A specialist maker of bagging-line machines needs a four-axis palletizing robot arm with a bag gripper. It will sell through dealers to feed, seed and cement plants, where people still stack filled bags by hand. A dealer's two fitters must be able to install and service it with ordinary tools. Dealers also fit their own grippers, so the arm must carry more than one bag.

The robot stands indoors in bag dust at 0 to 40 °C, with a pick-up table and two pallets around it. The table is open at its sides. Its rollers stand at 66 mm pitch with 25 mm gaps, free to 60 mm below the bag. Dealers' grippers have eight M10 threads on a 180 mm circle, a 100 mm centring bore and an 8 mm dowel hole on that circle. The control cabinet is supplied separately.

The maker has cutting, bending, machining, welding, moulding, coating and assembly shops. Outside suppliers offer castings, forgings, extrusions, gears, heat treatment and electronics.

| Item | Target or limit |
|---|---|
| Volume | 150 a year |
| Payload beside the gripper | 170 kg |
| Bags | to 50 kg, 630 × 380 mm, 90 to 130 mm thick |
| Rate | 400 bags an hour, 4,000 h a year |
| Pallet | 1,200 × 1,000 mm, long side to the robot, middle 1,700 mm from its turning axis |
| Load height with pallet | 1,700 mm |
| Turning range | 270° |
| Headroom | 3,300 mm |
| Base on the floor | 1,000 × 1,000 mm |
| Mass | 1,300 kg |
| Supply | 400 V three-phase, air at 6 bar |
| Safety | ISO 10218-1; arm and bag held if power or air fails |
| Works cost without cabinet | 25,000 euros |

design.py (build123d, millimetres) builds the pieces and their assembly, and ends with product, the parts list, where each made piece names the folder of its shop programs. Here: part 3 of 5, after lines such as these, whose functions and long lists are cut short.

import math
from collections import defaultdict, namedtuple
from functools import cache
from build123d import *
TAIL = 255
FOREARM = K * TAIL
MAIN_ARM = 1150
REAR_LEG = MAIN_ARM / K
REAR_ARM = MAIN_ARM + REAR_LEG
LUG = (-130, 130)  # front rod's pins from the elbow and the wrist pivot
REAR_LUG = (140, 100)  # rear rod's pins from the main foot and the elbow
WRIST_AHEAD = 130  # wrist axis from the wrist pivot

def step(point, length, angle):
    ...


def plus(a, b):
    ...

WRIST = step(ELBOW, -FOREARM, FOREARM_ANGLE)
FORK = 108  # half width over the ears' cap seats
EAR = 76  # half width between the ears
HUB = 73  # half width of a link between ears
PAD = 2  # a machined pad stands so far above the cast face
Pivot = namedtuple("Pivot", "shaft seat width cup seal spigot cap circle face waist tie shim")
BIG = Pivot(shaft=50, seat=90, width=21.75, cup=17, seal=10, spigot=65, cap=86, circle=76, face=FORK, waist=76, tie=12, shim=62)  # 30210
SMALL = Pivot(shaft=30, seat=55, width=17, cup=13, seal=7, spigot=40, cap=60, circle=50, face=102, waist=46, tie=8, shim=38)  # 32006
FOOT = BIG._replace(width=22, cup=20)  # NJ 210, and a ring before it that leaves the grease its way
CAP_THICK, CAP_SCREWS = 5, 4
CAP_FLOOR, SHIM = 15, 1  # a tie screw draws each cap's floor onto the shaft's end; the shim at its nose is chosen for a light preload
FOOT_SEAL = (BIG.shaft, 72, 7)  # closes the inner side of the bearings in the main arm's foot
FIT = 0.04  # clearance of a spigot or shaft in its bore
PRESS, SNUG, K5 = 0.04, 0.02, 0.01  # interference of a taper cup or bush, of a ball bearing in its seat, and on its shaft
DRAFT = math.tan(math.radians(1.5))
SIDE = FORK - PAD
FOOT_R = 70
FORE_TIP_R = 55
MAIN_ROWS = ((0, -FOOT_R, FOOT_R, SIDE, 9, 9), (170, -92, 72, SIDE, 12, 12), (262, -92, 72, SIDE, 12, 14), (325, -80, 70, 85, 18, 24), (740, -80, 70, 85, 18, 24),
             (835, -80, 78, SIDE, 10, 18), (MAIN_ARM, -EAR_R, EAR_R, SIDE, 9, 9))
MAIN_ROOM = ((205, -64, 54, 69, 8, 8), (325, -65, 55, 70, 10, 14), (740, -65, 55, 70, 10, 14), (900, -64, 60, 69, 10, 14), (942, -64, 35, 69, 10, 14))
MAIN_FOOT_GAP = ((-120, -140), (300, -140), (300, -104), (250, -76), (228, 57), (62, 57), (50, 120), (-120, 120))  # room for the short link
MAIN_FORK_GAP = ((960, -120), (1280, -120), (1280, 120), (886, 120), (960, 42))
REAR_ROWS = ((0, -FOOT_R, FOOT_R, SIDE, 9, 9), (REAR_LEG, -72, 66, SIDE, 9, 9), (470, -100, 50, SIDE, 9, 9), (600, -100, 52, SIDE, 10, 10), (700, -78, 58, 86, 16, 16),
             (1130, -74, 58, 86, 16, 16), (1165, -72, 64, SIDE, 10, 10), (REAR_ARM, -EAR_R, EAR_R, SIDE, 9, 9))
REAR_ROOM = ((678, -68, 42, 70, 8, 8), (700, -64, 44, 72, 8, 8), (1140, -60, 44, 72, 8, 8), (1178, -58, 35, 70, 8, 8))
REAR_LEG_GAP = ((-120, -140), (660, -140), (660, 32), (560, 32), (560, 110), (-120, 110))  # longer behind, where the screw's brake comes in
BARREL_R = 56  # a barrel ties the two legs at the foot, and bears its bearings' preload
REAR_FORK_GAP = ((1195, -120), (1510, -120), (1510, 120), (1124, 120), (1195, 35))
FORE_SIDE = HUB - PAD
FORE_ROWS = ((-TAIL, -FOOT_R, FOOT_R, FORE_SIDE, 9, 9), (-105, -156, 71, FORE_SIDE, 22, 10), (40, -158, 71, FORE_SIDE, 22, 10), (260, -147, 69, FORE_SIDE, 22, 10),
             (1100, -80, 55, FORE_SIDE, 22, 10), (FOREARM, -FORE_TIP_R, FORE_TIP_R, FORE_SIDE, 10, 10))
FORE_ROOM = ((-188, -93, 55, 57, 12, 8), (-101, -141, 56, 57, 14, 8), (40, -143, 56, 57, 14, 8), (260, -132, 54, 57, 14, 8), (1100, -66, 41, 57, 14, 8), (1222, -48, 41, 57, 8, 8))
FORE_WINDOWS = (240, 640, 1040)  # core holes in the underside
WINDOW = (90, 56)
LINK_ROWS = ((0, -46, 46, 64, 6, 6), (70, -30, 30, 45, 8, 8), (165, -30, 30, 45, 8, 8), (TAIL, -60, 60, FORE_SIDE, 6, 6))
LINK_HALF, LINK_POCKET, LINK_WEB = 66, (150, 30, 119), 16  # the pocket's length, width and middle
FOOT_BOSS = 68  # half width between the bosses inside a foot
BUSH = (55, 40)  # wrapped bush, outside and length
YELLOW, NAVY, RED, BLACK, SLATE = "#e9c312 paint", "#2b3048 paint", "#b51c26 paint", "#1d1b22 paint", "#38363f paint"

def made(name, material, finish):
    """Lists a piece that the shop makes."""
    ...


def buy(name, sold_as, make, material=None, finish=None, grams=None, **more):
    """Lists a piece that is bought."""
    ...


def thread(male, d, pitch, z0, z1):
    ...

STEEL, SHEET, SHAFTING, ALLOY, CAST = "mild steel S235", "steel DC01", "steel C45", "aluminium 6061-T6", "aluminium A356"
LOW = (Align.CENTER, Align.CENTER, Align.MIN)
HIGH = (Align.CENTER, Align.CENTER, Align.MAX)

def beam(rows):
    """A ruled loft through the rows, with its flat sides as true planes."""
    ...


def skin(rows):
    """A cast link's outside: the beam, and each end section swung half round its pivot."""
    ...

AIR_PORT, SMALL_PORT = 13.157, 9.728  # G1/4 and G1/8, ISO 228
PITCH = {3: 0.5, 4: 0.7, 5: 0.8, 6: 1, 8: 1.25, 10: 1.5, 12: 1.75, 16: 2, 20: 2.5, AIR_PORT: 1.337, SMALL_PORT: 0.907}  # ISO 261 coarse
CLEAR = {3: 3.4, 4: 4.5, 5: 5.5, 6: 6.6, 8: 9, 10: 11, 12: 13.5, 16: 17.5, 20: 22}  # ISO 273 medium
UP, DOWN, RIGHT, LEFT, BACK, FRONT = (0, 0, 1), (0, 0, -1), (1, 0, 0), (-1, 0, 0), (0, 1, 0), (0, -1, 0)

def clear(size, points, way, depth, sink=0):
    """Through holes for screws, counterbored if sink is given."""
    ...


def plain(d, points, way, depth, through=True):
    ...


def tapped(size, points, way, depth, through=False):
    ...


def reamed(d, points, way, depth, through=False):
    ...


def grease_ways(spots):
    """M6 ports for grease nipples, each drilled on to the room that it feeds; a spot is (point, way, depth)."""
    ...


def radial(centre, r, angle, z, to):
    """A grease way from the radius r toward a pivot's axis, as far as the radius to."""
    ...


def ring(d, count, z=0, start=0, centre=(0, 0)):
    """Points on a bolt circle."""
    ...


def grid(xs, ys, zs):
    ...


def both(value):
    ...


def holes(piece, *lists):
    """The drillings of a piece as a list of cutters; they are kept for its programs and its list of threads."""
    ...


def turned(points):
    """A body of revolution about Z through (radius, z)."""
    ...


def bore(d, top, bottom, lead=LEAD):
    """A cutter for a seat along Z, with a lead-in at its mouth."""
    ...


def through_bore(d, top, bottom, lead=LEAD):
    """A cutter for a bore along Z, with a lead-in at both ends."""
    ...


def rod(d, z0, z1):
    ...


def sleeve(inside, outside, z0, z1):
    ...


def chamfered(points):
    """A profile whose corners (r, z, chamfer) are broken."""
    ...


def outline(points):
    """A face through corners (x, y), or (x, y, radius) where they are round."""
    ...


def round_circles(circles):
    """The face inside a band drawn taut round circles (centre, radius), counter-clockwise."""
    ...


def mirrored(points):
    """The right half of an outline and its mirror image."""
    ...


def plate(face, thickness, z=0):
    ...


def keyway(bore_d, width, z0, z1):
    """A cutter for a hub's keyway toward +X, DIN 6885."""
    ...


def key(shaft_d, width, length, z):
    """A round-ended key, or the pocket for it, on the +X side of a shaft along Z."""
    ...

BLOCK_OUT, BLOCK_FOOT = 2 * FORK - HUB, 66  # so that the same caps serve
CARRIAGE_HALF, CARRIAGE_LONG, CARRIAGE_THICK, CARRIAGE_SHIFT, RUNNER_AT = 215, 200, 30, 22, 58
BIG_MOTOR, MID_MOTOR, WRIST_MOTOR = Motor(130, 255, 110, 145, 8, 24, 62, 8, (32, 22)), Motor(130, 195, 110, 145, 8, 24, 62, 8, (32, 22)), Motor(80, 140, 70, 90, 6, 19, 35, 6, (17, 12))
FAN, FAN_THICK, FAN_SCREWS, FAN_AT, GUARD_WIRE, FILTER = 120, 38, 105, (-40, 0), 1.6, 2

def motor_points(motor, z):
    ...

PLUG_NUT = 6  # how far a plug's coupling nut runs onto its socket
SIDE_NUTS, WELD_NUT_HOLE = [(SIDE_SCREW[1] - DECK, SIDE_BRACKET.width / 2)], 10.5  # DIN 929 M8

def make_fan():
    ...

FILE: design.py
def make_fan_guard():
    with BuildPart() as guard:
        with BuildSketch():
            for r in range(58, 10, -8):
                Circle(r)
                Circle(r - GUARD_WIRE, mode=Mode.SUBTRACT)
            for turn in both(45):
                Rectangle(FAN_SCREWS * math.sqrt(2), 2 * GUARD_WIRE, rotation=turn)
            with GridLocations(FAN_SCREWS, FAN_SCREWS, 2, 2):
                Circle(4.5)
                Circle(CLEAR[4] / 2, mode=Mode.SUBTRACT)
        extrude(amount=GUARD_WIRE)
    return guard.part


def make_filter():
    with BuildPart() as screen:
        with BuildSketch():
            RectangleRounded(FAN, FAN, 6)
            Circle(FAN / 2 - 3, mode=Mode.SUBTRACT)
            for turn in (0, 90):
                Rectangle(FAN, 2, rotation=turn)
            with GridLocations(FAN_SCREWS, FAN_SCREWS, 2, 2):
                Circle(CLEAR[4] / 2, mode=Mode.SUBTRACT)
        extrude(amount=FILTER)
    return screen.part


def make_weld_nut():
    with BuildPart() as nut:
        with BuildSketch():
            RegularPolygon(7, 6, major_radius=False)
        extrude(amount=6.5)
        Cylinder(WELD_NUT_HOLE / 2 - 0.1, 0.9, align=HIGH)
        Cylinder(4, 20, mode=Mode.SUBTRACT)
    return nut.part


def make_eye_bolt(size, shank, collar, outside, inside, high):
    """DIN 580; its collar stands on z = 0."""
    wire, (d, thick) = (outside - inside) / 2, collar
    with BuildPart() as eye:
        Cylinder(size / 2, shank, align=HIGH)
        chamfer(eye.faces().sort_by(Axis.Z)[0].edges(), 0.6 * PITCH[size])
        Cylinder(d / 2, 0.45 * thick, align=LOW)
        with Locations((0, 0, 0.45 * thick)):
            Cone(0.49 * d, 0.28 * wire, 0.55 * thick, align=LOW)
        with Locations(Location((0, 0, high - outside / 2), (90, 0, 0))):
            Torus(outside / 2 - wire / 2, wire / 2)
    return eye.part


buy("Fan", "axial fan 120 x 120 x 38, 24 V 7 W, 185 m3/h, ribbed corners", make_fan, "PBT", "black plastic", 300)
buy("Fan guard", "wire finger guard for a 120 fan", make_fan_guard, "steel", "chrome", 45)
buy("Fan filter", "dust filter for a 120 fan, steel frame with 0.3 mesh", make_filter, "steel", "blackened steel", 60)
buy("Weld nut", "hexagon weld nut DIN 929 M8", make_weld_nut, "steel", BLACK, 6, threads=[thread(False, 8, 1.25, -0.9, 6.5)])
buy("Eye bolt", "eye bolt DIN580 M12, 340 kg, steel C15E, zinc-plated", lambda: make_eye_bolt(12, 20.5, (30, 10), 54, 30, 53), "steel", "zinc steel", 163,
    threads=[thread(True, 12, 1.75, 0, -20.5)])  # they lift the bare turret frame, not the robot
buy("Hoisting eye", "eye bolt DIN580 M20, 1200 kg, steel C15E, zinc-plated", lambda: make_eye_bolt(20, 30, (40, 14), 72, 40, 71), "steel", "zinc steel", 450,
    threads=[thread(True, 20, 2.5, 0, -30)])  # four slings on a spreader frame carry the robot


# ---------------------------------------------------------------- Arms


def pads(r, side, face):
    """A pair of round pads that rise from the cast sides of a link to the faces."""
    pad = [(0, side - 3), (r + 0.3, side - 3), (r + 0.3 - (face - side + 3) * 0.06, face), (0, face)]
    return [turned([(x, way * z) for x, z in pad]) for way in (1, -1)]


def seat_depth(pivot):
    return pivot.seal + 1 + pivot.width


FOOT_GREASE = FORK - FOOT.seal - 2  # between bearing and seal
GREASE = {  # every room with rollers has its nipple
    "Main arm": [radial((0, 0), FOOT_R - 2, 120, z, BIG.seat / 2) for z in both(FOOT_GREASE)],
    "Rear arm": [radial((0, 0), BARREL_R, -60, 0, BIG.waist / 2)],
    "Short link": [radial((TAIL, 0), LINK_ROWS[-1][2], 45, 0, BIG.waist / 2)],
    "Forearm": [radial((-TAIL, 0), FOOT_R, 180, 0, BIG.waist / 2), radial((0, 0), FORE_ROWS[2][2], 90, 0, BIG.waist / 2), radial((FOREARM, 0), FORE_TIP_R, 60, 0, SMALL.waist / 2)],
}


def seats(pivot, face):
    """Cutters for a pair of taper roller bearings and their seals, which go in from both faces."""
    return [rod(pivot.waist, -face, face), *[bore(pivot.seat - PRESS, way * face, way * (face - seat_depth(pivot))) for way in (1, -1)]]


def foot_seats():
    """As above, for a foot whose two legs each have a seal behind the bearing."""
    depth = seat_depth(FOOT)
    return [cutter for way in (1, -1) for cutter in (bore(FOOT.seat - PRESS, way * FORK, way * (FORK - depth)), bore(FOOT_SEAL[1] - PRESS, way * (FORK - depth), 0))]


def cap_holes(pivot, x):
    return [hole for way in (1, -1) for hole in tapped(5, ring(pivot.circle, CAP_SCREWS, way * pivot.face, 45, (x, 0)), (0, 0, -way), 14)]


def gap(outline, half=EAR):
    """The room between a pair of ears, out into its core print."""
    with BuildPart() as body:
        with BuildSketch() as plan:
            Polygon(*outline, align=None)
            fillet(plan.vertices(), 12)
        extrude(amount=half, both=True, taper=1.5)
    return body.part


def foot_bosses():
    boss = [(0, FOOT_BOSS), (56, FOOT_BOSS), (62, EAR + 1), (0, EAR + 1)]
    return [turned([(r, way * z) for r, z in boss]) for way in (1, -1)]


def neck(x0, x1, y):
    """The part of a core that passes through a cross wall."""
    with BuildPart() as body:
        with BuildSketch(Plane.YZ.offset(x0)):
            with Locations((y, 0)):
                RectangleRounded(70, 100, 25)
        extrude(amount=x1 - x0)
    return body.part


@cache
def main_core():
    with BuildPart() as core:
        add([gap(MAIN_FOOT_GAP), beam(MAIN_ROOM), neck(900, 980, -12), gap(MAIN_FORK_GAP)])
        add(foot_bosses(), mode=Mode.SUBTRACT)
    return core.part


def main_blank(stock=0):
    with BuildPart() as blank:
        add([skin(MAIN_ROWS), *pads(54, SIDE, FORK + stock)])
        with Locations((MAIN_ARM, 0)):
            add(pads(BIG.cap / 2 + 1, SIDE, FORK + stock))
    return blank.part


@made("Main arm", CAST, YELLOW)
def make_main_arm():
    with BuildPart() as arm:
        add(main_blank())
        add(main_core(), mode=Mode.SUBTRACT)
        add(foot_seats(), mode=Mode.SUBTRACT)
        with Locations((MAIN_ARM, 0)):
            add(through_bore(BIG.spigot, FORK, -FORK), mode=Mode.SUBTRACT)
        add(holes("Main arm", cap_holes(BIG, MAIN_ARM), grease_ways(GREASE["Main arm"])), mode=Mode.SUBTRACT)
    return arm.part

@cache
def rear_core():
    with BuildPart() as core:
        add([gap(REAR_LEG_GAP), neck(640, 690, -14), beam(REAR_ROOM), neck(1160, 1215, -12), gap(REAR_FORK_GAP)])
        add(turned([(0, -EAR - 1), (BARREL_R + 6, -EAR - 1), (BARREL_R, -FOOT_BOSS), (BARREL_R, FOOT_BOSS), (BARREL_R + 6, EAR + 1), (0, EAR + 1)]), mode=Mode.SUBTRACT)
    return core.part


def rear_blank(stock=0):
    with BuildPart() as blank:
        add([skin(REAR_ROWS), *pads(54, SIDE, FORK + stock)])
        with Locations((REAR_LEG, 0), (REAR_ARM, 0)):
            add(pads(BIG.cap / 2 + 1, SIDE, FORK + stock))
    return blank.part


@made("Rear arm", CAST, YELLOW)
def make_rear_arm():
    with BuildPart() as arm:
        add(rear_blank())
        add(rear_core(), mode=Mode.SUBTRACT)
        add(seats(BIG, FORK), mode=Mode.SUBTRACT)
        with Locations((REAR_LEG, 0), (REAR_ARM, 0)):
            add(through_bore(BIG.spigot, FORK, -FORK), mode=Mode.SUBTRACT)
        add(holes("Rear arm", cap_holes(BIG, REAR_LEG), cap_holes(BIG, REAR_ARM), grease_ways(GREASE["Rear arm"])), mode=Mode.SUBTRACT)
    return arm.part


FORE_PIVOTS = ((-TAIL, BIG), (0, BIG), (FOREARM, SMALL))


def fore_prints():
    """The stubs that carry the forearm's core out through its underside."""
    with BuildPart() as stubs:
        with BuildSketch(Plane.XZ.offset(-30)):
            with Locations(*[(x, 0) for x in FORE_WINDOWS]):
                SlotOverall(*WINDOW)
        extrude(amount=-110)
    return stubs.solids()


@cache
def fore_core():
    with BuildPart() as core:
        add(beam(FORE_ROOM))
        add(plate(outline(mirrored([(60, 70), (60, -60, 55)])), 2 * HUB, -HUB), mode=Mode.SUBTRACT)  # the elbow's hub
        add(fore_prints())
    return core.part


def fore_blank(stock=0):
    with BuildPart() as blank:
        add(skin(FORE_ROWS))
        for x, pivot in FORE_PIVOTS:
            with Locations((x, 0)):
                add(pads(pivot.seat / 2 + 9, FORE_SIDE, HUB + stock))
    return blank.part


@made("Forearm", CAST, YELLOW)
def make_forearm():
    with BuildPart() as arm:
        add(fore_blank())
        add(fore_core(), mode=Mode.SUBTRACT)
        for x, pivot in FORE_PIVOTS:
            with Locations((x, 0)):
                add(seats(pivot, HUB), mode=Mode.SUBTRACT)
        add(holes("Forearm", grease_ways(GREASE["Forearm"])), mode=Mode.SUBTRACT)
    return arm.part


def link_blank(stock=0):
    with BuildPart() as blank:
        add([skin(LINK_ROWS), *pads(37, LINK_ROWS[1][3], LINK_HALF + stock)])
        with Locations((TAIL, 0)):
            add(pads(52, LINK_ROWS[1][3], HUB + stock))
        for way in (1, -1):
            with BuildSketch(Plane((LINK_POCKET[2], 0, way * LINK_WEB / 2), x_dir=RIGHT, z_dir=(0, 0, way))):
                SlotOverall(*LINK_POCKET[:2])
            extrude(amount=HUB, taper=-2, mode=Mode.SUBTRACT)
    return blank.part


@made("Short link", CAST, BLACK)
def make_short_link():
    with BuildPart() as link:
        add(link_blank())
        add(through_bore(BUSH[0], LINK_HALF, -LINK_HALF), mode=Mode.SUBTRACT)
        with Locations((TAIL, 0)):
            add(seats(BIG, HUB), mode=Mode.SUBTRACT)
        add(holes("Short link", grease_ways(GREASE["Short link"])), mode=Mode.SUBTRACT)
    return link.part


def cap_nose(pivot):
    """From a cap's seat to the shim on the inner ring that it preloads."""
    return pivot.face - HUB + pivot.seal + 1 - SHIM


def cap_profile(pivot, stub=()):
    nose, hole = cap_nose(pivot), pivot.shaft / 2 + FIT / 2
    return chamfered([(0, -CAP_FLOOR), (hole, -CAP_FLOOR), (hole, -nose, 0.5), (pivot.spigot / 2 - FIT / 2, -nose, 1), (pivot.spigot / 2 - FIT / 2, 0), (pivot.cap / 2, 0), (pivot.cap / 2, CAP_THICK, 0.5), *(stub or [(0, CAP_THICK)])])


def cap(name, pivot, stub=()):
    top, sink = (stub[-1][1], 0) if stub else (CAP_THICK, pivot.tie + 1)
    with BuildPart() as part:
        add(turned(cap_profile(pivot, stub)))
        add(holes(name, clear(5, ring(pivot.circle, CAP_SCREWS, CAP_THICK, 45), DOWN, CAP_THICK), clear(pivot.tie, [(0, 0, top)], DOWN, top + CAP_FLOOR, sink)), mode=Mode.SUBTRACT)
    return part.part


@made("Pivot cap", SHAFTING, "blackened steel")
def make_pivot_cap():
    return cap("Pivot cap", BIG)


@made("Wrist cap", SHAFTING, "blackened steel")
def make_wrist_cap():
    return cap("Wrist cap", SMALL)


# ---------------------------------------------------------------- Levelling linkage; Z counts from the arm's middle plane
CRANK_PIVOT = Pivot(shaft=40, seat=68, width=19, cup=14.5, seal=7, spigot=48, cap=None, circle=None, face=30, waist=60, tie=12, shim=None)  # 32008
CRANK_X, CRANK_WEB, CRANK_HUB_R, CRANK_PIN_R = 148, (125, 155), 46, 26
CRANK_RIM, CRANK_BLEND, CRANK_WINDOW = 8, 6, (110, 42, 78)  # the web beyond the bosses, their blends; the window's length, width and middle
CRANK_HUB = [CRANK_X + z for z in both(CRANK_PIVOT.face)]
CRANK_CONES = [CRANK_X + z for z in both(CRANK_PIVOT.face - CRANK_PIVOT.seal - 1)]  # their outer faces
GREASE["Elbow plate"] = [radial((0, 0), CRANK_HUB_R + CRANK_RIM, -50, CRANK_X, CRANK_PIVOT.waist / 2)]
PIN_WASHER = (16.1, 40, 4)  # spreads a rod pin's pull on the aluminium
FRONT_ROD_X, REAR_ROD_X = 96, 172
ROD_END = dict(bore=16, wide=21, eye=15, head=42, ball=28.58, long=66, thread=40)  # ISO 12240-4 K, M16
ROD_TUBE, ROD_START = (25, 6), 44
ROD_LONG = MAIN_ARM - 2 * ROD_START
STUB_END = CRANK_CONES[1] - FORK - 0.5
STUB = [(CRANK_PIVOT.spigot / 2, CAP_THICK), *[(d / 2, CRANK_CONES[0] - FORK) for d in (CRANK_PIVOT.spigot, CRANK_PIVOT.shaft + K5)], ((CRANK_PIVOT.shaft + K5) / 2, STUB_END, 1), (0, STUB_END)]


@made("Elbow trunnion", SHAFTING, "blackened steel")
def make_elbow_trunnion():
    return cap("Elbow trunnion", BIG, STUB)


def shaft_profile(d, half):
    return chamfered([(0, -half), (d / 2, -half, 1.5), (d / 2, half, 1.5), (0, half)])


SHAFTS = {"Arm shaft": (BIG, FORK - CAP_FLOOR), "Foot shaft": (BIG, BLOCK_OUT - CAP_FLOOR - SHIM), "Wrist shaft": (SMALL, SMALL.face - CAP_FLOOR)}


def shaft(name):
    pivot, half = SHAFTS[name]
    with BuildPart() as pin:
        add(turned(shaft_profile(pivot.shaft, half)))
        add(holes(name, *[tapped(pivot.tie, [(0, 0, way * half)], (0, 0, -way), pivot.tie + 10) for way in (1, -1)]), mode=Mode.SUBTRACT)
    return pin.part


@made("Arm shaft", "alloy steel 42CrMo4", "bright steel")
def make_arm_shaft():
    return shaft("Arm shaft")


@made("Foot shaft", "alloy steel 42CrMo4", "bright steel")
def make_foot_shaft():
    return shaft("Foot shaft")


@made("Wrist shaft", "alloy steel 42CrMo4", "bright steel")
def make_wrist_shaft():
    return shaft("Wrist shaft")


def boss(r, z0, z1, parting):
    """A round cast boss along Z, drafted from the parting."""
    return turned([(0, z0), (r - (parting - z0) * 2 * DRAFT, z0), (r, parting), (r - (z1 - parting) * 2 * DRAFT, z1), (0, z1)])


CRANK_PARTING = sum(CRANK_WEB) / 2
CRANK_FRONT = (FRONT_ROD_X + ROD_END["wide"] / 2 + PIN_WASHER[2], CRANK_WEB[1] + 3)  # the two faces of each pin's boss
CRANK_REAR = (CRANK_WEB[0] - PAD, REAR_ROD_X - ROD_END["wide"] / 2 - PIN_WASHER[2])


def crank_outline():
    """A closed triangle: the tie between the pins shares the front rod's pull, which acts beside the web."""
    (long, wide, middle), lean = CRANK_WINDOW, math.degrees(math.atan2(REAR_LUG[1] - LUG[1], REAR_LUG[0] - LUG[0]))
    with BuildSketch() as sketch:
        add(round_circles([((0, 0), CRANK_HUB_R + CRANK_RIM), (REAR_LUG, CRANK_PIN_R + CRANK_RIM), (LUG, CRANK_PIN_R + CRANK_RIM)]))
        with Locations(step((0, 0), middle, 90 + lean)):
            SlotOverall(long, wide, rotation=lean, mode=Mode.SUBTRACT)
    return sketch.face()


def crank_blank(stock=0):
    with BuildPart() as blank:
        with BuildSketch(Plane.XY.offset(CRANK_PARTING)):
            add(crank_outline())
        extrude(amount=CRANK_WEB[1] - CRANK_PARTING, both=True, taper=3)
        add(boss(CRANK_HUB_R, CRANK_HUB[0] - stock, CRANK_HUB[1] + stock, CRANK_PARTING))
        with Locations(LUG):
            add(boss(CRANK_PIN_R, CRANK_FRONT[0] - stock, CRANK_FRONT[1] + stock, CRANK_PARTING))
        with Locations(REAR_LUG):
            add(boss(CRANK_PIN_R, CRANK_REAR[0], CRANK_REAR[1] + stock, CRANK_PARTING))
        roots = [(CRANK_HUB_R, 0, z) for z in CRANK_WEB] + [(*plus(LUG, (CRANK_PIN_R, 0)), CRANK_WEB[0])]
        fillet([blank.edges().filter_by(GeomType.CIRCLE).sort_by_distance(root)[0] for root in roots], CRANK_BLEND)
    return blank.part


@made("Elbow plate", CAST, YELLOW)
def make_elbow_plate():
    pins = [hole for pin, (low, high) in ((LUG, CRANK_FRONT), (REAR_LUG, CRANK_REAR)) for hole in reamed(16, [(*pin, high)], DOWN, high - low, True)]
    with BuildPart() as crank:
        add(crank_blank())
        with Locations((0, 0, CRANK_X)):
            add(seats(CRANK_PIVOT, CRANK_PIVOT.face), mode=Mode.SUBTRACT)
        add(holes("Elbow plate", pins, grease_ways(GREASE["Elbow plate"])), mode=Mode.SUBTRACT)
    return crank.part


WASHER = (CLEAR[BIG.tie], CRANK_PIVOT.spigot, CRANK_HUB[1] - CRANK_CONES[1])  # the outer seal runs on it
BEARING_SPACER = (CRANK_PIVOT.shaft + 0.2, 47, 2 * (CRANK_PIVOT.face - seat_depth(CRANK_PIVOT)))  # faced to the length that gives a light preload
SPACER = (16.5, 26, CARRIAGE_HALF - REAR_ROD_X - ROD_END["wide"] / 2)


def ring_profile(inside, outside, long):
    return chamfered([(inside / 2, 0), (outside / 2, 0, 0.5), (outside / 2, long, 0.5), (inside / 2, long)])


@made("End washer", SHAFTING, "blackened steel")
def make_end_washer():
    with BuildPart() as washer:
        add(turned(ring_profile(*WASHER)))
    return washer.part


@made("Bearing spacer", SHAFTING, "blackened steel")
def make_bearing_spacer():
    with BuildPart() as spacer:
        add(turned(ring_profile(*BEARING_SPACER)))
    return spacer.part


@made("Pin washer", "alloy steel 42CrMo4", "blackened steel")
def make_pin_washer():
    with BuildPart() as washer:
        add(turned(ring_profile(*PIN_WASHER)))
    return washer.part


@made("Rod spacer", SHAFTING, "blackened steel")
def make_rod_spacer():
    with BuildPart() as spacer:
        add(turned(ring_profile(*SPACER)))
    return spacer.part


@made("Levelling rod", STEEL, "#3c4054 paint")
def make_levelling_rod():
    with BuildPart() as tube:
        add(sleeve(ROD_TUBE[0] - 2 * ROD_TUBE[1], ROD_TUBE[0], 0, ROD_LONG))
        add(holes("Levelling rod", tapped(16, [(0, 0, 0)], UP, 34), tapped(16, [(0, 0, ROD_LONG)], DOWN, 34)), mode=Mode.SUBTRACT)
    return tube.part


LUG_FACE, LUG_INSIDE, LUG_PAD_R = 94, 58, 22
# A yoke pin's shoulder fills a reamed bore through the lug, and its nut draws a flanged sleeve onto the pad: the thread is not bent
YOKE_PIN, YOKE_SLEEVE = (16, 60, 12, 18), (25, 36, 2)  # shoulder and thread; the sleeve's length and its flange
YOKE_EAR, YOKE_EYE, YOKE_BUSH = (LUG_FACE + 2.5, LUG_FACE + 24.5), 26, (20, 23, 20)
YOKE_BOW, YOKE_BEND, YOKE_SECTION, YOKE_LONG, YOKE_NIPPLE = 66, 32, (10.5, 19), 104, 65
GREASE["Yoke"] = [radial((0, 0), YOKE_EYE, YOKE_NIPPLE, z, YOKE_BUSH[1] / 2) for z in both(sum(YOKE_EAR) / 2)]


def yoke_eye():
    """A disc whose faces are drafted from the parting at Y = 0."""
    half, r = (YOKE_EAR[1] - YOKE_EAR[0]) / 2, YOKE_EYE + 1
    with BuildPart() as eye:
        Cylinder(YOKE_EYE, 2 * half)
        with BuildSketch(Plane.YZ):
            Polygon((0, half), (-r, half - r * DRAFT), (-r, r * DRAFT - half), (0, -half), (r, r * DRAFT - half), (r, half - r * DRAFT), align=None)
        extrude(amount=r, both=True, mode=Mode.INTERSECT)
    return eye.part


def yoke_blank(stock=0):
    """An oval bow between two eyes; X runs along the front rod from the pins."""
    middle = sum(YOKE_EAR) / 2
    with BuildPart() as blank:
        with BuildLine(Plane.XZ) as bow:
            FilletPolyline((10, middle), (YOKE_BOW, middle), (YOKE_BOW, -middle), (10, -middle), radius=YOKE_BEND)
        with BuildSketch(Plane((10, 0, middle), x_dir=UP, z_dir=RIGHT)):
            Ellipse(*YOKE_SECTION)
        sweep(path=bow.wire())
        with Locations((0, 0, middle), (0, 0, -middle)):
            add(yoke_eye())
        with Locations(Location((0, 0, FRONT_ROD_X), (0, 90, 0))):
            add(turned([(0, YOKE_BOW - 13), (8, YOKE_BOW - 13), (16, YOKE_BOW - 2), (16, YOKE_LONG + stock), (0, YOKE_LONG + stock)]))
    return blank.part


@made("Yoke", CAST, YELLOW)
def make_yoke():
    outer = YOKE_EAR[1]
    with BuildPart() as yoke:
        add(yoke_blank())
        add(holes("Yoke", reamed(YOKE_BUSH[1], [(0, 0, outer)], DOWN, 2 * outer, True), tapped(16, [(YOKE_LONG, 0, FRONT_ROD_X)], LEFT, 28), grease_ways(GREASE["Yoke"])), mode=Mode.SUBTRACT)
    return yoke.part


def yoke_sleeve_profile():
    (long, flange, thick), hole, r = YOKE_SLEEVE, YOKE_PIN[0] / 2, (YOKE_BUSH[0] - FIT) / 2
    return chamfered([(hole, 0, 0.3), (flange / 2, 0, 0.3), (flange / 2, thick), (r, thick), (r, long, 0.3), (hole, long, 0.3)])


@made("Yoke sleeve", "alloy steel 42CrMo4", "blackened steel")
def make_yoke_sleeve():
    with BuildPart() as journal:
        add(turned(yoke_sleeve_profile()))
    return journal.part


# ---------------------------------------------------------------- Wrist; the housing lies as a link, with Y upward from the pivot
NOSE_R, NOSE_INSIDE, HOUSING_LOW, NECK_D, NECK_LOW = 86, 70, -63, 120, -65  # below it the reducer's case is the neck
HOUSING_SIDE = SMALL.face - PAD
HOUSING_PROFILE = ((-235, HOUSING_LOW, 5), (-23, HOUSING_LOW, 30), (55.7, -21.4, 44), (31.5, 45, 44), (-62, 45, 25), (-113.4, 156, 25), (-148.2, 156, 25), (-180, 68, 40), (-235, 2, 5))
HOUSING_FLOOR, MOTOR_SEAT, MOTOR_SEAT_D, FLOOR_END = -37, -41, 116, -66
GEAR_D, GEAR_TOP, GEAR_FLANGE, GEAR_CIRCLE, GEAR_BOLTS, OUTPUT_D, OUTPUT_CIRCLE, OUTPUT_BOLTS, OUTPUT_LOW = 96, -56, 56, 108, 12, 80, 62, 6, -128
NOSE_SCREWS = ((-10, 12), (-10, -24), (66, 76))  # they shut the holes for a tool's hose holders: angle from the nose's tip, and height
FLANGE_D, FLANGE_THICK, FLANGE_HUB, FLANGE_HIGH, FLANGE_CIRCLE, FLANGE_PILOT = 214, 17, 96, 30, 180, 100
FLANGE_RECESS = OUTPUT_D + 2 * FIT  # its play takes up the place of the dowel hole in the reducer's output
FLANGE_Z = WRIST[1] + OUTPUT_LOW - FLANGE_HIGH
WRIST_LINE = Plane((-WRIST_AHEAD, 0, 0), x_dir=(0, 0, 1), z_dir=BACK).location  # Z up the wrist axis


def housing_plan(nose, half, start):
    """A prism along Y: round at the nose, widening to the fork."""
    lean = math.degrees(math.atan2(half - nose, start + WRIST_AHEAD)) + 1
    x, z = step((-WRIST_AHEAD, 0), nose, 90 + lean)
    with BuildPart() as prism:
        with BuildSketch(Plane.XZ):
            with BuildLine():
                Polyline((x, z), (start, half), (130, half), (130, -half), (start, -half), (x, -z))
                ThreePointArc((x, -z), (-WRIST_AHEAD - nose, 0), (x, z))
            make_face()
        extrude(amount=220, both=True)
    return prism.part


@cache
def housing_core(stock=0):
    face = LUG_INSIDE - stock
    lug = [(0, face), (LUG_PAD_R - (EAR - face) / 5, face), (LUG_PAD_R, EAR), (0, EAR)]
    with BuildPart() as core:
        add(gap(((-230, HOUSING_FLOOR), (FLOOR_END, HOUSING_FLOOR), (FLOOR_END, -105), (100, -105), (100, 200), (-230, 200)), EAR + 5))
        add(housing_plan(NOSE_INSIDE, EAR, -85), mode=Mode.INTERSECT)
        with Locations(WRIST_LINE):
            add(rod(60, NECK_LOW - 40, 0))
        with Locations(LUG):  # the lugs' inner bosses
            add([turned([(r, way * z) for r, z in lug]) for way in (1, -1)], mode=Mode.SUBTRACT)
    return core.part


def housing_blank(stock=0):
    with BuildPart() as blank:
        with BuildSketch():
            add(outline(HOUSING_PROFILE))
        extrude(amount=HOUSING_SIDE + 5, both=True, taper=1.5)
        add(housing_plan(NOSE_R, HOUSING_SIDE, -50), mode=Mode.INTERSECT)
        with Locations(WRIST_LINE):
            add(rod(NECK_D, NECK_LOW - stock, HOUSING_FLOOR - 5))
        add(pads(SMALL.cap / 2 + 1, HOUSING_SIDE, SMALL.face + stock))
        with Locations(LUG):
            add(pads(LUG_PAD_R, EAR + 6, LUG_FACE + stock))
    return blank.part


def on_wrist_line(points):
    return [tuple((WRIST_LINE * Pos(p)).position) for p in points]


def nose_spots():
    return [((x, y, z), (u, 0, w)) for angle, y in NOSE_SCREWS for x, z in [step((-WRIST_AHEAD, 0), NOSE_R, 180 - angle)] for u, w in [step((0, 0), 1, -angle)]]


@made("Wrist housing", CAST, YELLOW)
def make_wrist_housing():
    with BuildPart() as housing:
        add(housing_blank())
        add(housing_core(), mode=Mode.SUBTRACT)
        add(through_bore(SMALL.spigot, SMALL.face, -SMALL.face), mode=Mode.SUBTRACT)
        with Locations(WRIST_LINE):
            add([bore(GEAR_D + FIT, NECK_LOW, GEAR_TOP + 1, 0.5), rod(WRIST_MOTOR.pilot + FIT, GEAR_TOP, 0), rod(MOTOR_SEAT_D, MOTOR_SEAT, 0)], mode=Mode.SUBTRACT)
        add(holes("Wrist housing", cap_holes(SMALL, 0), reamed(YOKE_PIN[0], [(*LUG, LUG_FACE)], DOWN, 2 * LUG_FACE, True),
                  tapped(6, on_wrist_line(ring(GEAR_CIRCLE, GEAR_BOLTS, NECK_LOW)), BACK, 16), *[tapped(5, [at], way, NOSE_R - NOSE_INSIDE + 1, True) for at, way in nose_spots()],
                  tapped(6, on_wrist_line(motor_points(WRIST_MOTOR, MOTOR_SEAT)), FRONT, MOTOR_SEAT - GEAR_TOP - 1, True)), mode=Mode.SUBTRACT)
    return housing.part


def output_points(z):
    return ring(OUTPUT_CIRCLE, OUTPUT_BOLTS, z, 180 / OUTPUT_BOLTS)


def flange_profile():
    top = FLANGE_HIGH + 3
    return chamfered([(12, -4), (FLANGE_PILOT / 2 - FIT / 2, -4, 0.5), (FLANGE_PILOT / 2 - FIT / 2, 0), (FLANGE_D / 2, 0, 1), (FLANGE_D / 2, FLANGE_THICK, 1), (FLANGE_HUB / 2 + 6, FLANGE_THICK), (FLANGE_HUB / 2, FLANGE_THICK + 6),
                      (FLANGE_HUB / 2, top, 0.5), (FLANGE_RECESS / 2, top, 0.5), (FLANGE_RECESS / 2, FLANGE_HIGH), (12, FLANGE_HIGH)])


@made("Tool flange", ALLOY, YELLOW)
def make_tool_flange():
    with BuildPart() as flange:
        add(turned(flange_profile()))
        add(holes("Tool flange", clear(10, ring(FLANGE_CIRCLE, 8, FLANGE_THICK, 22.5), DOWN, FLANGE_THICK), clear(8, output_points(-4), UP, FLANGE_HIGH + 4, 14),
                  reamed(8, ring(FLANGE_CIRCLE, 1, 0), UP, 10), reamed(8, ring(OUTPUT_CIRCLE, 1, FLANGE_HIGH), DOWN, 9)), mode=Mode.SUBTRACT)
    return flange.part


def make_gear_case():
    low, r = NECK_LOW - GEAR_FLANGE, OUTPUT_D / 2 + 0.1
    with BuildPart() as case:
        add(turned([(r, low), (NECK_D / 2, low), (NECK_D / 2, NECK_LOW), (GEAR_D / 2, NECK_LOW), (GEAR_D / 2, GEAR_TOP - 1), (GEAR_D / 2 - 1, GEAR_TOP), (15.1, GEAR_TOP), (15.1, -79.9), (19.1, -79.9), (19.1, -89.9),
                    (r + 9, -89.9), (r + 9, -116.1), (r, -116.1)]))
        add(holes("Wrist reducer case", clear(6, ring(GEAR_CIRCLE, GEAR_BOLTS, low), UP, GEAR_FLANGE)), mode=Mode.SUBTRACT)
    return case.part


def make_gear_output():
    r = OUTPUT_D / 2
    with BuildPart() as output:  # with its carrier and crossed rollers
        add(turned([(0, OUTPUT_LOW), (r - 0.6, OUTPUT_LOW), (r, OUTPUT_LOW + 0.6), (r, -116), (r + 9, -116), (r + 9, -90), (0, -90)]))
        add(holes("Wrist reducer output", tapped(8, output_points(OUTPUT_LOW), UP, 14), reamed(8, ring(OUTPUT_CIRCLE, 2, OUTPUT_LOW), UP, 10)), mode=Mode.SUBTRACT)
    return output.part


def make_gear_input():
    with BuildPart() as sun:
        add(turned([(0, -89.9), (19, -89.9), (19, -80), (15, -80), (15, GEAR_TOP), (WRIST_MOTOR.shaft / 2, GEAR_TOP), (WRIST_MOTOR.shaft / 2, -78), (0, -78)]))
        add(keyway(WRIST_MOTOR.shaft, WRIST_MOTOR.key, -78, GEAR_TOP), mode=Mode.SUBTRACT)
    return sun.part


Taper = namedtuple("Taper", "wide corner roller count angle lean apex middle")  # inner ring, rollers and cone angles, from the data sheets
TAPERS = {BIG: Taper(20, 1.5, 9.4, 20, 15.996, 14.12, -127.99, 143.474), SMALL: Taper(17, 1, 5.9, 19, 15.996, 14.064, -76.837, 87.448),
          CRANK_PIVOT: Taper(19, 1, 6.6, 22, 13.856, 12.358, -114.304, 126.157)}


def make_cup(pivot):
    taper = TAPERS[pivot]
    slope = math.tan(math.radians(taper.angle))
    with BuildPart() as cup:
        Cylinder(pivot.seat / 2, pivot.cup, align=LOW)
        fillet(cup.edges().filter_by(GeomType.CIRCLE).sort_by(Axis.Z)[0], taper.corner)
        Cone(0.04 - taper.apex * slope, 0.04 + (pivot.cup - taper.apex) * slope, pivot.cup, align=LOW, mode=Mode.SUBTRACT)
    return cup.part


def make_cone(pivot):
    """The inner ring with its rollers and cage."""
    wide, corner, roller, count, angle, lean, apex, middle = TAPERS[pivot]
    half, long, back, hole = math.radians(angle - lean), 0.68 * wide, pivot.width, pivot.shaft / 2
    low, high = back - 0.87 * wide, back - 0.19 * wide  # the raceway lies between two ribs
    r_low, r_high = [(z - apex) * math.tan(math.radians(lean) - half) + 0.05 for z in (low, high)]
    cage, flare = (pivot.shaft + pivot.seat) / 4 + 0.2 * roller, 0.41 * wide * math.tan(math.radians(lean))
    with BuildPart() as cone:
        with Locations((0, 0, (low + high) / 2)):
            Cone(cage - flare, cage + flare, 0.82 * wide)
            Cone(cage - flare - 0.12 * roller, cage + flare - 0.12 * roller, 0.82 * wide, mode=Mode.SUBTRACT)
        with Locations(*[Rot(0, 0, 360 * k / count) * Pos(0, 0, apex) * Rot(0, lean, 0) * Pos(0, 0, middle) for k in range(count)]):
            Cone((middle - long / 2) * math.tan(half), (middle + long / 2) * math.tan(half), long)
        with BuildSketch(Plane.XZ):
            Polygon((hole, back - wide), (r_low + 0.12 * roller, back - wide), (r_low + 0.12 * roller, low), (r_low, low), (r_high, high), (r_high + 0.35 * roller, high),
                    (r_high + 0.35 * roller, back), (hole, back), align=None)
        revolve(axis=Axis.Z)
        fillet(cone.edges().filter_by(GeomType.CIRCLE).group_by(Axis.Z)[-1].sort_by(SortBy.RADIUS)[0], corner)
    return cone.part


FOOT_TRACK, FOOT_RIBS, FOOT_ROLLERS = 59.5, (64, 78), (4, 16)  # the inner raceway, the inner and outer ring's ribs, the rollers' ends


def make_foot_race(outer):
    """A ring of the cylindrical roller bearing; the outer one with its rollers, the inner one with its rib on top."""
    (rib, ribs), (low, high), r, wide = FOOT_RIBS, FOOT_ROLLERS, FOOT_TRACK / 2, FOOT.cup
    if outer:
        return turned(chamfered([(ribs / 2, 0), (FOOT.seat / 2, 0, 1), (FOOT.seat / 2, wide, 1), (ribs / 2, wide), (ribs / 2, high - 0.02), (r + 0.01, high - 0.02), (r + 0.01, low), (ribs / 2, low)]))
    return turned(chamfered([(FOOT.shaft / 2, 0, 1), (r, 0, 1), (r, high), (rib / 2, high), (rib / 2, wide), (FOOT.shaft / 2, wide, 1)]))


def make_seal(d, outside, w):
    r, h = d / 2, (outside - d) / 2
    return turned([(r + a * h, b * w) for a, b in ((0.93, 0), (1, 0.1), (1, 0.9), (0.93, 1), (0.76, 1), (0.72, 0.28), (0.3, 0.28), (0.3, 0.9), (0.18, 0.9), (0, 0.7), (0.16, 0.28), (0.18, 0))])


def make_rod_end():
    """The ball's bore runs along Y, the stud points down."""
    d, eye, head, ball, long = [ROD_END[size] for size in ("bore", "eye", "head", "ball", "long")]
    neck, pitch = -(ball + head) / 4, PITCH[d]
    with BuildPart() as body:
        Cylinder(head / 2, eye, rotation=(90, 0, 0))
        fillet(body.edges().filter_by(GeomType.CIRCLE), 0.15 * eye)
        add(turned([(0, neck), (0.58 * d, neck), (0.56 * d, -head / 2 - pitch), (d / 2, ROD_END["thread"] - long), (d / 2, pitch - long), (d / 2 - 0.7 * pitch, -long), (0, -long)]))
        with Locations(*[Location((0, y, 0), (90, 0, 0)) for y in both(eye / 2)]):  # the race lies below the eye's faces
            Cylinder(0.35 * ball + 0.15 * head, 0.1 * eye, mode=Mode.SUBTRACT)
        Sphere(ball / 2 + 0.03, mode=Mode.SUBTRACT)
    return body.part


def make_rod_ball():
    with BuildPart() as ball:
        Sphere(ROD_END["ball"] / 2)
        Box(ROD_END["ball"], ROD_END["wide"], ROD_END["ball"], mode=Mode.INTERSECT)
        Cylinder(ROD_END["bore"] / 2, ROD_END["wide"], rotation=(90, 0, 0), mode=Mode.SUBTRACT)
    return ball.part


def make_yoke_bush():
    inside, outside, long = YOKE_BUSH
    with BuildPart() as bush:
        add(sleeve(inside + 0.03, outside + PRESS, 0, long))
        with Locations(Location((0, 0, long / 2), (0, 90, 0))):
            Cylinder(2, outside, align=LOW, mode=Mode.SUBTRACT)
    return bush.part


def make_shoulder_screw(d, long, size, tip):
    """The shoulder's end lies on z = 0, the thread below it."""
    r, top = d / 2 - 0.02, long + 0.7 * d
    with BuildPart() as screw:
        add(turned([(0, -tip), (size / 2, -tip), (size / 2, 0), (r, 0), (r, long), (0.75 * d, long), (0.75 * d, top - 1), (0.75 * d - 1, top), (0, top)]))
        with BuildSketch(Plane.XY.offset(top)):
            RegularPolygon(d / 4, 6, major_radius=False)
        extrude(amount=-0.4 * d, mode=Mode.SUBTRACT)
    return screw.part


CONDUIT, AIR_TUBE, WRIST_POWER, ENCODER, JAW_TUBE = 20, 10, 9, 6, 8
CLIP_HOLES = ((0, -26, CONDUIT), (17, -11, AIR_TUBE), (-8, -42, WRIST_POWER), (5, -41.5, ENCODER))  # from the rod's axis, and the diameter
HOLDER_HOLES = ((-56, 20, CONDUIT), (-35, 12, AIR_TUBE), (-35, 28, WRIST_POWER), (-21, 20, ENCODER))  # from the screw, along and above its seat


PLUGS, PLUG_LEAN = {"Motor plug": (20, 18, 24), "Encoder plug": (14, 14, 18)}, 60  # diameter, depth, and the outlet's length and its lean from upright


def make_plug(socket_d, d, deep, outlet):
    """It stands on its socket's face at z = 0; the cable leaves toward +X."""
    with BuildPart() as plug_:
        add(turned(chamfered([(0, 0), (socket_d / 2, 0), (socket_d / 2, -PLUG_NUT), (d / 2, -PLUG_NUT), (d / 2, deep, 1.5), (0, deep)])))
        with Locations(Location((0, 0, deep / 2), (0, 90, 0))):
            Cylinder(0.35 * d, outlet, align=LOW)
    return plug_.part


def make_hose_clip():
    with BuildPart() as clip:
        with BuildSketch():
            for x, y, d in ((0, 0, ROD_TUBE[0]), *CLIP_HOLES):
                with Locations((x, y)):
                    Circle(d / 2 + 2.5)
            Circle(ROD_TUBE[0] / 2, mode=Mode.SUBTRACT)
            for x, y, d in CLIP_HOLES:
                with Locations((x, y)):
                    Circle(d / 2 + 0.5, mode=Mode.SUBTRACT)
        extrude(amount=4, both=True)
    return clip.part


TIE_BAND, TIE_PLAY, TIE_BITE = (4.8, 1.3), 0.5, 0.3


def make_tie(first, second):
    """Round two lines that lie side by side along Z, the first on the axis."""
    (wide, thick), apart = TIE_BAND, (first + second) / 2 + TIE_PLAY
    angle = math.degrees(math.acos((first - second) / 2 / apart))
    with BuildPart() as tie:
        for grown, mode in ((thick - TIE_BITE, Mode.ADD), (-TIE_BITE, Mode.SUBTRACT)):
            with BuildSketch():
                with BuildLine():
                    a = ThreePointArc(*[step((0, 0), first / 2 + grown, turn) for turn in (angle, 180, -angle)])
                    b = ThreePointArc(*[step((apart, 0), second / 2 + grown, turn) for turn in (-angle, 0, angle)])
                    Line(a @ 1, b @ 0)
                    Line(b @ 1, a @ 0)
                make_face()
            extrude(amount=wide / 2, both=True, mode=mode)
        with Locations((-first / 2 - 2.8, 0)):
            Box(5, 5, wide + 2.4)  # the head
    return tie.part


def make_hose_holder():
    """Its seat lies on z = 0, the hoses run along Y, the screw stands in the ear at +X."""
    with BuildPart() as holder:
        with BuildSketch(Plane.XZ):
            add(outline([(-72, 0), (9, 0), (9, 6), (-10, 6), (-10, 40, 8), (-72, 40, 12)]))
            for x, z, d in HOLDER_HOLES:
                with Locations((x, z)):
                    Circle(d / 2 + 0.5, mode=Mode.SUBTRACT)
        extrude(amount=8, both=True)
        Cylinder(CLEAR[6] / 2, 14, mode=Mode.SUBTRACT)
    return holder.part


for label, pivot, code, grams in (("Pivot", BIG, "30210, 50 x 90 x 21.75", (178, 362, 55, 8)), ("Wrist", SMALL, "32006, 30 x 55 x 17", (56, 114, 18, 3)),
                                  ("Elbow", CRANK_PIVOT, "32008, 40 x 68 x 19", (89, 181, 28, None))):
    buy(f"{label} cup", f"taper roller bearing {code}", lambda p=pivot: make_cup(p), "bearing steel 100Cr6", "ground steel", grams[0])
    buy(f"{label} cone", f"taper roller bearing {code}", lambda p=pivot: make_cone(p), "bearing steel 100Cr6", "ground steel", grams[1])
    buy(f"{label} seal", f"rotary shaft seal {pivot.spigot} x {pivot.seat} x {pivot.seal}, type A, nbr", lambda p=pivot: make_seal(p.spigot - FIT, p.seat, p.seal), "rubber", "black rubber", grams[2])
    if pivot.shim:
        buy(f"{label} shim", f"shim ring {pivot.shaft} x {pivot.shim} x {SHIM}, steel, from a graded set", lambda p=pivot: sleeve(p.shaft + 0.1, p.shim, 0, SHIM), "steel", "bright steel", grams[3])
FOOT_BEARING = "cylindrical roller bearing NJ 210 E, 50 x 90 x 20, clearance C2, 69 kN static"
buy("Foot bearing outer", FOOT_BEARING, lambda: make_foot_race(True), "bearing steel 100Cr6", "ground steel", 350)
buy("Foot bearing inner", FOOT_BEARING, lambda: make_foot_race(False), "bearing steel 100Cr6", "ground steel", 140)
buy("Foot ring", "shim ring 50 x 62 x 2, steel, DIN 988", lambda: sleeve(FOOT.shaft + 0.1, FOOT.shim, 0, FOOT.width - FOOT.cup), "steel", "bright steel", 16)
buy("Foot seal", "rotary shaft seal {} x {} x {}, type A, nbr".format(*FOOT_SEAL), lambda: make_seal(*FOOT_SEAL), "rubber", "black rubber", 33)
buy("Foot shim", "shim ring 40 x 50 x 1, steel, DIN 988, from a graded set", lambda: sleeve(40, BIG.shaft - 0.1, 0, SHIM), "steel", "bright steel", 5)  # chosen so that a cap seats on shaft and block at once
buy("Link bush", "wrapped composite bush 50 x 55 x 40", lambda: sleeve(BIG.shaft + 0.06, BUSH[0] + PRESS, 0, BUSH[1]), "steel with PTFE lining", "tin-plated steel", 124)
buy("Yoke bush", "wrapped composite bush 20 x 23 x 20, with grease hole", make_yoke_bush, "steel with POM lining", "tin-plated steel", 13)
ROD_ENDS = "rod end M16, male, right-hand, bore 16, 23.2 kN"
buy("Rod end", ROD_ENDS, make_rod_end, "steel", "blackened steel", 132, threads=[thread(True, 16, 2, -ROD_END["long"], ROD_END["thread"] - ROD_END["long"])])
buy("Rod end ball", ROD_ENDS, make_rod_ball, "bearing steel", "chrome", 55)
buy("Rod pin", "hexagon bolt ISO 4014 M16 x 100, 8.8, plain shank 62", lambda: make_screw("ISO4017", 16, 100), "steel", "zinc steel", 190, threads=[thread(True, 16, 2, -62, -100)])
buy("Yoke pin", "shoulder screw 16 x 60, M12, ISO 7379, 12.9", lambda: make_shoulder_screw(*YOKE_PIN), "steel", "blackened steel", 140, threads=[thread(True, 12, 1.75, 0, -YOKE_PIN[3])])
GEAR = "precision bearing reducer, size 120, crossed roller races in its case, flange output, lip seal, 70 to 1, 160 N m rated, 480 N m peak, 900 N m tilting"
buy("Wrist reducer case", GEAR, make_gear_case, "steel", YELLOW, 2900)
buy("Wrist reducer output", GEAR, make_gear_output, "steel", "ground steel", 1900)
buy("Wrist reducer input", GEAR, make_gear_input, "steel", "ground steel", 130)
for (label, sizes), socket_d, pins, grams in zip(PLUGS.items(), WRIST_MOTOR.sockets, ("4 + 2 pins, 630 V 14 A", "8 pins, 30 V 2 A"), (25, 12)):
    buy(label, f"angled circular plug with coupling nut M{socket_d} x 1, keyed, {pins}", lambda s=(socket_d, *sizes): make_plug(*s), "PA6 and brass", "black plastic", grams,
        threads=[thread(False, socket_d, 1, -PLUG_NUT, 0)])
buy("Hose clip", "hinged hose clamp for a 25 tube, a 20 conduit and three lines, nylon", make_hose_clip, "PA6", "light grey plastic", 9)
buy("Cable tie", "cable tie 4.8 x 120, nylon, cut short", lambda: make_tie(CONDUIT, AIR_TUBE), "PA6", "white plastic", 0.8)
buy("Tube tie", "cable tie 4.8 x 80, nylon, cut short", lambda: make_tie(JAW_TUBE, JAW_TUBE), "PA6", "white plastic", 0.5)
buy("Hose holder", "split hose holder for a 20 conduit and three lines, nylon, M6 ear", make_hose_holder, "PA6", "black plastic", 35)

# ---------------------------------------------------------------- Gripper; its zero lies on the wrist axis under the tool flange
GRIPPER_TURN = 2
TOP_PLATE = (340, 250, 15)
UNDER = -TOP_PLATE[2]
JAW_X, JAW_Z = 200, -118
END_PLATE_Y, END_PLATE_THICK, END_PLATE_SCREWS = 100, 20, (-145, -75, 75, 145)
END_OUT = END_PLATE_Y + END_PLATE_THICK
JAW_BEARING, JAW_SHAFT = (25, 47, 12), 30  # 6005
JAW_HUB, JAW_HUB_FLANGE, JAW_HUB_SPIGOT, JAW_HUB_CIRCLE, JAW_HUB_SCREWS = 30, (76, 4, 18), 42, 60, 8  # length; flange's diameter and its two faces
SWING_THICK, SWING_R = 12, 40
SWING_Y = END_OUT + JAW_HUB_FLANGE[2]
BAR, BAR_X, BAR_Z = (14, 22, 500), 214, (-198, -283)
FINGERS, FINGER_PITCH, FINGER_THICK = 8, 66, 12
FINGER = ((194, -186, 2), (BAR_X, -186, 2), (BAR_X, -297), (236, -297, 5), (236, -350, 36), (85, -350, 4), (85, -340, 4), (135, -332, 40), (194, -332, 36))
CYLINDER_Y, LEVER, STROKE = -43.5, 80, 60
CYLINDER_D, CYLINDER_BORE, CYLINDER_ROD, CYLINDER_LONG, TRUNNION_X, TRUNNION_HALF, TRUNNION_PIN = 72, 63, 20, 165, 322, 38, 16
CYLINDER_Z = JAW_Z + LEVER
CHEEK_THICK, CHEEK_SCREWS = 12, (-155, -122, 122, 155)
LEVER_THICK, LEVER_PIN, CLEVIS_GAP = 16, 12, 8.2
PRESS_BODY, PRESS_TOP, PRESS_BOLTS = (100, 40, 112), -16, (36, (-45, -100))

PRESS_PORTS = (-66, -114)  # pressing and lifting
PRESS_RANGE = (-50, 25)  # the bars meet any bag from 80 to 145 thick before the stroke ends
PRESS_BAR, PRESS_BAR_X, PRESS_BAR_LONG, PRESS_Z = 25, 105, 440, -207
TIE, TIE_SCREWS = (235, 40, 8), 20
TIE_Y = END_OUT + PRESS_BODY[1] / 2
TIE_Z = PRESS_Z + PRESS_BAR
VALVE_PLATE, VALVE_Y, VALVE_X, VALVE_PLATE_SCREWS = (-425, -112, 80, 8), 48, -363, (-156, -126)
VALVE, VALVE_SCREWS = (100, 56, 42), 44
TEE_BLOCK, TEE_AT, TEE_SCREWS = (44, 28, 18), (125, -32), 13
BAG, BAG_END = (384, 630, 125), 105
FINGER_YS = [(k - (FINGERS - 1) / 2) * FINGER_PITCH for k in range(FINGERS)]
CHEEK_YS = [CYLINDER_Y + way * (TRUNNION_HALF + 0.5 + CHEEK_THICK / 2) for way in (1, -1)]


def end_plate_points(z):
    return grid(END_PLATE_SCREWS, both(END_PLATE_Y + END_PLATE_THICK / 2), [z])


def valve_plate_points(z):
    return grid(VALVE_PLATE_SCREWS, [VALVE_Y + v for v in both(24)], [z])


def valve_points(z):
    return grid([VALVE_X + u for u in both(VALVE_SCREWS)], [VALVE_Y], [z])


@made("Gripper plate", ALLOY, SLATE)
def make_gripper_plate():
    t = TOP_PLATE[2]
    with BuildPart() as top:
        with BuildSketch(Plane.XY.offset(-t)):
            RectangleRounded(*TOP_PLATE[:2], 6)
        extrude(amount=t)
        add(bore(FLANGE_PILOT, 0, -t), mode=Mode.SUBTRACT)
        add(holes("Gripper plate", tapped(10, ring(FLANGE_CIRCLE, 8, 0, 22.5), DOWN, t, True), reamed(8, ring(FLANGE_CIRCLE, 1), DOWN, 10), clear(8, end_plate_points(0), DOWN, t),
                  clear(6, grid(CHEEK_SCREWS, CHEEK_YS, [0]), DOWN, t), tapped(6, valve_plate_points(0), DOWN, t, True)), mode=Mode.SUBTRACT)
    return top.part


def end_plate_outline(stock=0):
    return outline(mirrored([(168, UNDER + stock), (168, UNDER - 30, 15), (JAW_X + 36, JAW_Z + 22, 25), (JAW_X + 36, JAW_Z - 36, 30), (JAW_X - 25, JAW_Z - 36, 20), (JAW_X - 60, JAW_Z - 8, 20)]))


def end_plate_windows():
    return [outline([(way * x, z, 12) for x, z in ((62, UNDER - 36), (135, UNDER - 36), (135, JAW_Z + 14), (62, JAW_Z + 14))]) for way in (1, -1)]


def press_points(z):
    return grid(both(PRESS_BOLTS[0]), PRESS_BOLTS[1], [z])


@made("End plate", ALLOY, SLATE)
def make_end_plate():
    """In (x, z) of the gripper, its outer face up."""
    t = END_PLATE_THICK
    with BuildPart() as end:
        with BuildSketch():
            add(end_plate_outline())
            add(end_plate_windows(), mode=Mode.SUBTRACT)
        extrude(amount=t)
        with Locations((JAW_X, JAW_Z), (-JAW_X, JAW_Z)):
            add([bore(JAW_BEARING[1] - SNUG, t, t - JAW_BEARING[2], 0.5), rod(JAW_BEARING[1] - 6, 0, t)], mode=Mode.SUBTRACT)
        add(holes("End plate", tapped(8, grid(END_PLATE_SCREWS, [UNDER], [t / 2]), FRONT, 18), tapped(6, press_points(t), DOWN, t, True),
                  tapped(4, grid([u - TEE_AT[0] for u in both(TEE_SCREWS)], [TEE_AT[1]], [t]), DOWN, 9)), mode=Mode.SUBTRACT)
    return end.part


def cheek_outline():
    return outline(mirrored([(TRUNNION_X + 22, UNDER, 10), (TRUNNION_X + 22, CYLINDER_Z - 23, 18), (200, CYLINDER_Z - 23, 30), (170, CYLINDER_Z - 30, 30)]))


@made("Cylinder cheek", ALLOY, SLATE)
def make_cylinder_cheek():
    t = CHEEK_THICK
    with BuildPart() as cheek:
        add(plate(cheek_outline(), t))
        add(holes("Cylinder cheek", reamed(TRUNNION_PIN + 2, grid(both(TRUNNION_X), [CYLINDER_Z], [t]), DOWN, t, True), tapped(6, grid(CHEEK_SCREWS, [UNDER], [t / 2]), FRONT, 14)), mode=Mode.SUBTRACT)
    return cheek.part


JAW_SHOULDER, JAW_END = END_OUT - JAW_BEARING[2], END_OUT + JAW_HUB - 0.5
JAW_KEYS = ((JAW_BEARING[0], 20, END_OUT + JAW_HUB / 2), (JAW_BEARING[0], 20, -END_OUT - JAW_HUB / 2), (JAW_SHAFT, 32, CYLINDER_Y))  # shaft, length, place


def jaw_shaft_profile():
    half = [(JAW_SHAFT / 2, JAW_SHOULDER, 0.5), ((JAW_BEARING[0] + K5) / 2, JAW_SHOULDER), ((JAW_BEARING[0] + K5) / 2, JAW_END, 1), (0, JAW_END)]
    return chamfered([*[(r, -z, *rest) for r, z, *rest in half[::-1]], *half])


@made("Jaw shaft", SHAFTING, "blackened steel")
def make_jaw_shaft():
    with BuildPart() as axle:
        add(turned(jaw_shaft_profile()))
        add([key(d, 8, long, z) for d, long, z in JAW_KEYS], mode=Mode.SUBTRACT)
        add(holes("Jaw shaft", *[tapped(8, [(0, 0, way * JAW_END)], (0, 0, -way), 18) for way in (1, -1)]), mode=Mode.SUBTRACT)
    return axle.part


def jaw_hub_profile():
    (d, near, far), hole = JAW_HUB_FLANGE, (JAW_BEARING[0] + K5 + FIT) / 2
    return chamfered([(hole, 0, 0.5), (18, 0, 0.5), (18, near), (d / 2, near, 0.5), (d / 2, far, 0.5), (JAW_HUB_SPIGOT / 2 - 0.15, far), (JAW_HUB_SPIGOT / 2 - 0.15, JAW_HUB, 0.5), (hole, JAW_HUB, 0.5)])


@made("Jaw hub", SHAFTING, "zinc steel")
def make_jaw_hub():
    _, near, far = JAW_HUB_FLANGE
    with BuildPart() as hub:
        add(turned(jaw_hub_profile()))
        add(keyway(JAW_BEARING[0], 8, 0, JAW_HUB), mode=Mode.SUBTRACT)
        add(holes("Jaw hub", tapped(5, ring(JAW_HUB_CIRCLE, JAW_HUB_SCREWS, far, 22.5), DOWN, far - near, True)), mode=Mode.SUBTRACT)
    return hub.part


def swing_outline():
    """From the jaw shaft: X outward, Y up."""
    inner, low = BAR_X + BAR[0] - JAW_X, BAR_Z[1] - JAW_Z - 14
    with BuildSketch() as sketch:
        with BuildLine():
            ThreePointArc(step((0, 0), SWING_R, 62), (-SWING_R, 0), (0, -SWING_R))
            Polyline((0, -SWING_R), (inner, -60), (inner, low), (inner + 20, low), (inner + 21, -112), (70, -86), (70, -20))
            ThreePointArc((70, -20), (55, 12), step((0, 0), SWING_R, 62))
        make_face()
        fillet([v for v in sketch.vertices() if v.X > inner + 10 and v.Y < -50], 8)
        Circle(JAW_HUB_SPIGOT / 2 + 0.1, mode=Mode.SUBTRACT)
    return sketch.face()


@made("Swing arm", ALLOY, RED)
def make_swing_arm():
    t = SWING_THICK
    with BuildPart() as arm:
        add(plate(swing_outline(), t))
        add(holes("Swing arm", clear(5, ring(JAW_HUB_CIRCLE, JAW_HUB_SCREWS, t, 22.5), DOWN, t), tapped(6, grid([BAR_X + BAR[0] - JAW_X], [z - JAW_Z for z in BAR_Z], [t / 2]), RIGHT, 12.5)), mode=Mode.SUBTRACT)
    return arm.part


@made("Finger bar", ALLOY, "aluminium")
def make_finger_bar():
    with BuildPart() as bar:
        Box(BAR[0], BAR[2], BAR[1])
        add(holes("Finger bar", clear(6, grid([BAR[0] / 2], FINGER_YS + list(both(SWING_Y + SWING_THICK / 2)), [0]), LEFT, BAR[0])), mode=Mode.SUBTRACT)
    return bar.part


@made("Finger", ALLOY, "#8f1d27 paint")
def make_finger():
    """In (x, z) of the gripper."""
    t = FINGER_THICK
    with BuildPart() as finger:
        add(plate(outline(FINGER), t))
        add(holes("Finger", tapped(6, grid([BAR_X], BAR_Z, [t / 2]), LEFT, 13)), mode=Mode.SUBTRACT)
    return finger.part


def lever_outline():
    return outline([(-27, -27, 26), (22, -27, 26), (LEVER + 13, -12, 11), (LEVER + 13, 12, 11), (22, 27, 26), (-27, 27, 26)])


@made("Jaw lever", STEEL, "blackened steel")
def make_jaw_lever():
    t = LEVER_THICK
    with BuildPart() as lever:
        add(plate(lever_outline(), t))
        add([bore(JAW_SHAFT + FIT, t, 0, 0.5), keyway(JAW_SHAFT, 8, 0, t)], mode=Mode.SUBTRACT)
        add(holes("Jaw lever", reamed(LEVER_PIN, [(LEVER, 0, t)], DOWN, t, True), tapped(6, [(-27, 0, t / 2)], RIGHT, 13, True)), mode=Mode.SUBTRACT)
    return lever.part


@made("Press tie", ALLOY, SLATE)
def make_press_tie():
    t = TIE[2]
    with BuildPart() as tie:
        Box(*TIE, align=LOW)
        add(holes("Press tie", clear(6, grid(both(TIE_SCREWS), [0], [t]) + grid(both(PRESS_BAR_X), both(10), [t]), DOWN, t)), mode=Mode.SUBTRACT)
    return tie.part


@made("Press bar", ALLOY, "#2d2228 paint")
def make_press_bar():
    with BuildPart() as bar:
        Box(PRESS_BAR, PRESS_BAR_LONG, PRESS_BAR)
        add(holes("Press bar", tapped(6, grid([0], [y + v for y in both(TIE_Y) for v in both(10)], [PRESS_BAR / 2]), DOWN, 14)), mode=Mode.SUBTRACT)
    return bar.part


def valve_plate_outline():
    left, right, wide, _ = VALVE_PLATE
    with BuildSketch() as sketch:
        with Locations(((left + right) / 2, VALVE_Y)):
            RectangleRounded(right - left, wide, 8)
        with Locations(*valve_plate_points(0)):
            Circle(CLEAR[6] / 2, mode=Mode.SUBTRACT)
    return sketch.face()


@made("Valve plate", ALLOY, "aluminium")
def make_valve_plate():
    t = VALVE_PLATE[3]
    with BuildPart() as shelf:
        add(plate(valve_plate_outline(), t))
        add(holes("Valve plate", tapped(5, valve_points(t), DOWN, t, True)), mode=Mode.SUBTRACT)
    return shelf.part


# A jaw cylinder lies along Z from its trunnions to its rear cap, with its ports toward +X
PORTS, PORT_HIGH = (22, CYLINDER_LONG - 26), CYLINDER_D / 2 + 16
PISTON_AT, PISTON_LONG, PIN_AT = 120, 24, JAW_X - TRUNNION_X


def make_cylinder():
    with BuildPart() as barrel:
        add(turned(chamfered([(0, -12), (CYLINDER_D / 2, -12), (CYLINDER_D / 2, CYLINDER_LONG - 12, 2), (0, CYLINDER_LONG - 12)])))
        Box(CYLINDER_D + 2, 2 * TRUNNION_HALF, 24)
        with Locations(Rot(90, 0, 0)):
            Cylinder(TRUNNION_PIN / 2 - 0.02, 2 * (TRUNNION_HALF + CHEEK_THICK))
        add([rod(CYLINDER_ROD + 0.1, -12, PISTON_AT), rod(CYLINDER_BORE, PISTON_AT - PISTON_LONG - STROKE, PISTON_AT)], mode=Mode.SUBTRACT)
        add(holes("Jaw cylinder", tapped(AIR_PORT, grid([CYLINDER_D / 2], [0], PORTS), LEFT, 10)), mode=Mode.SUBTRACT)
    return barrel.part


def make_piston_rod():
    with BuildPart() as piston:
        add([rod(CYLINDER_BORE - 0.1, PISTON_AT - PISTON_LONG, PISTON_AT), rod(CYLINDER_ROD, PIN_AT + 60, PISTON_AT - 1)])
        with Locations((0, 0, PIN_AT - 14)):  # the clevis
            Box(26, 2 * LEVER_THICK, 76, align=LOW)
            Box(26, 2 * CLEVIS_GAP, 62, align=LOW, mode=Mode.SUBTRACT)
        add(holes("Jaw piston", plain(LEVER_PIN, [(0, -LEVER_THICK, PIN_AT)], BACK, LEVER_THICK), tapped(10, [(0, CLEVIS_GAP, PIN_AT)], BACK, LEVER_THICK - CLEVIS_GAP, True)), mode=Mode.SUBTRACT)
    return piston.part


def make_flow_control(port=AIR_PORT):
    with BuildPart() as elbow:
        add(turned([(0, -8), (port / 2, -8), (port / 2, 0), (9, 0), (9, 26), (4, 26), (4, 31), (7, 31), (7, 36), (0, 36)]))
        with BuildSketch(Plane.YZ):
            with Locations((0, PORT_HIGH - CYLINDER_D / 2)):
                Circle(7.5)
        extrude(amount=28)
    return elbow.part


PRESS_LOW, PRESS_PLATE = PRESS_TOP - PRESS_BODY[2], TIE_Z + TIE[2]
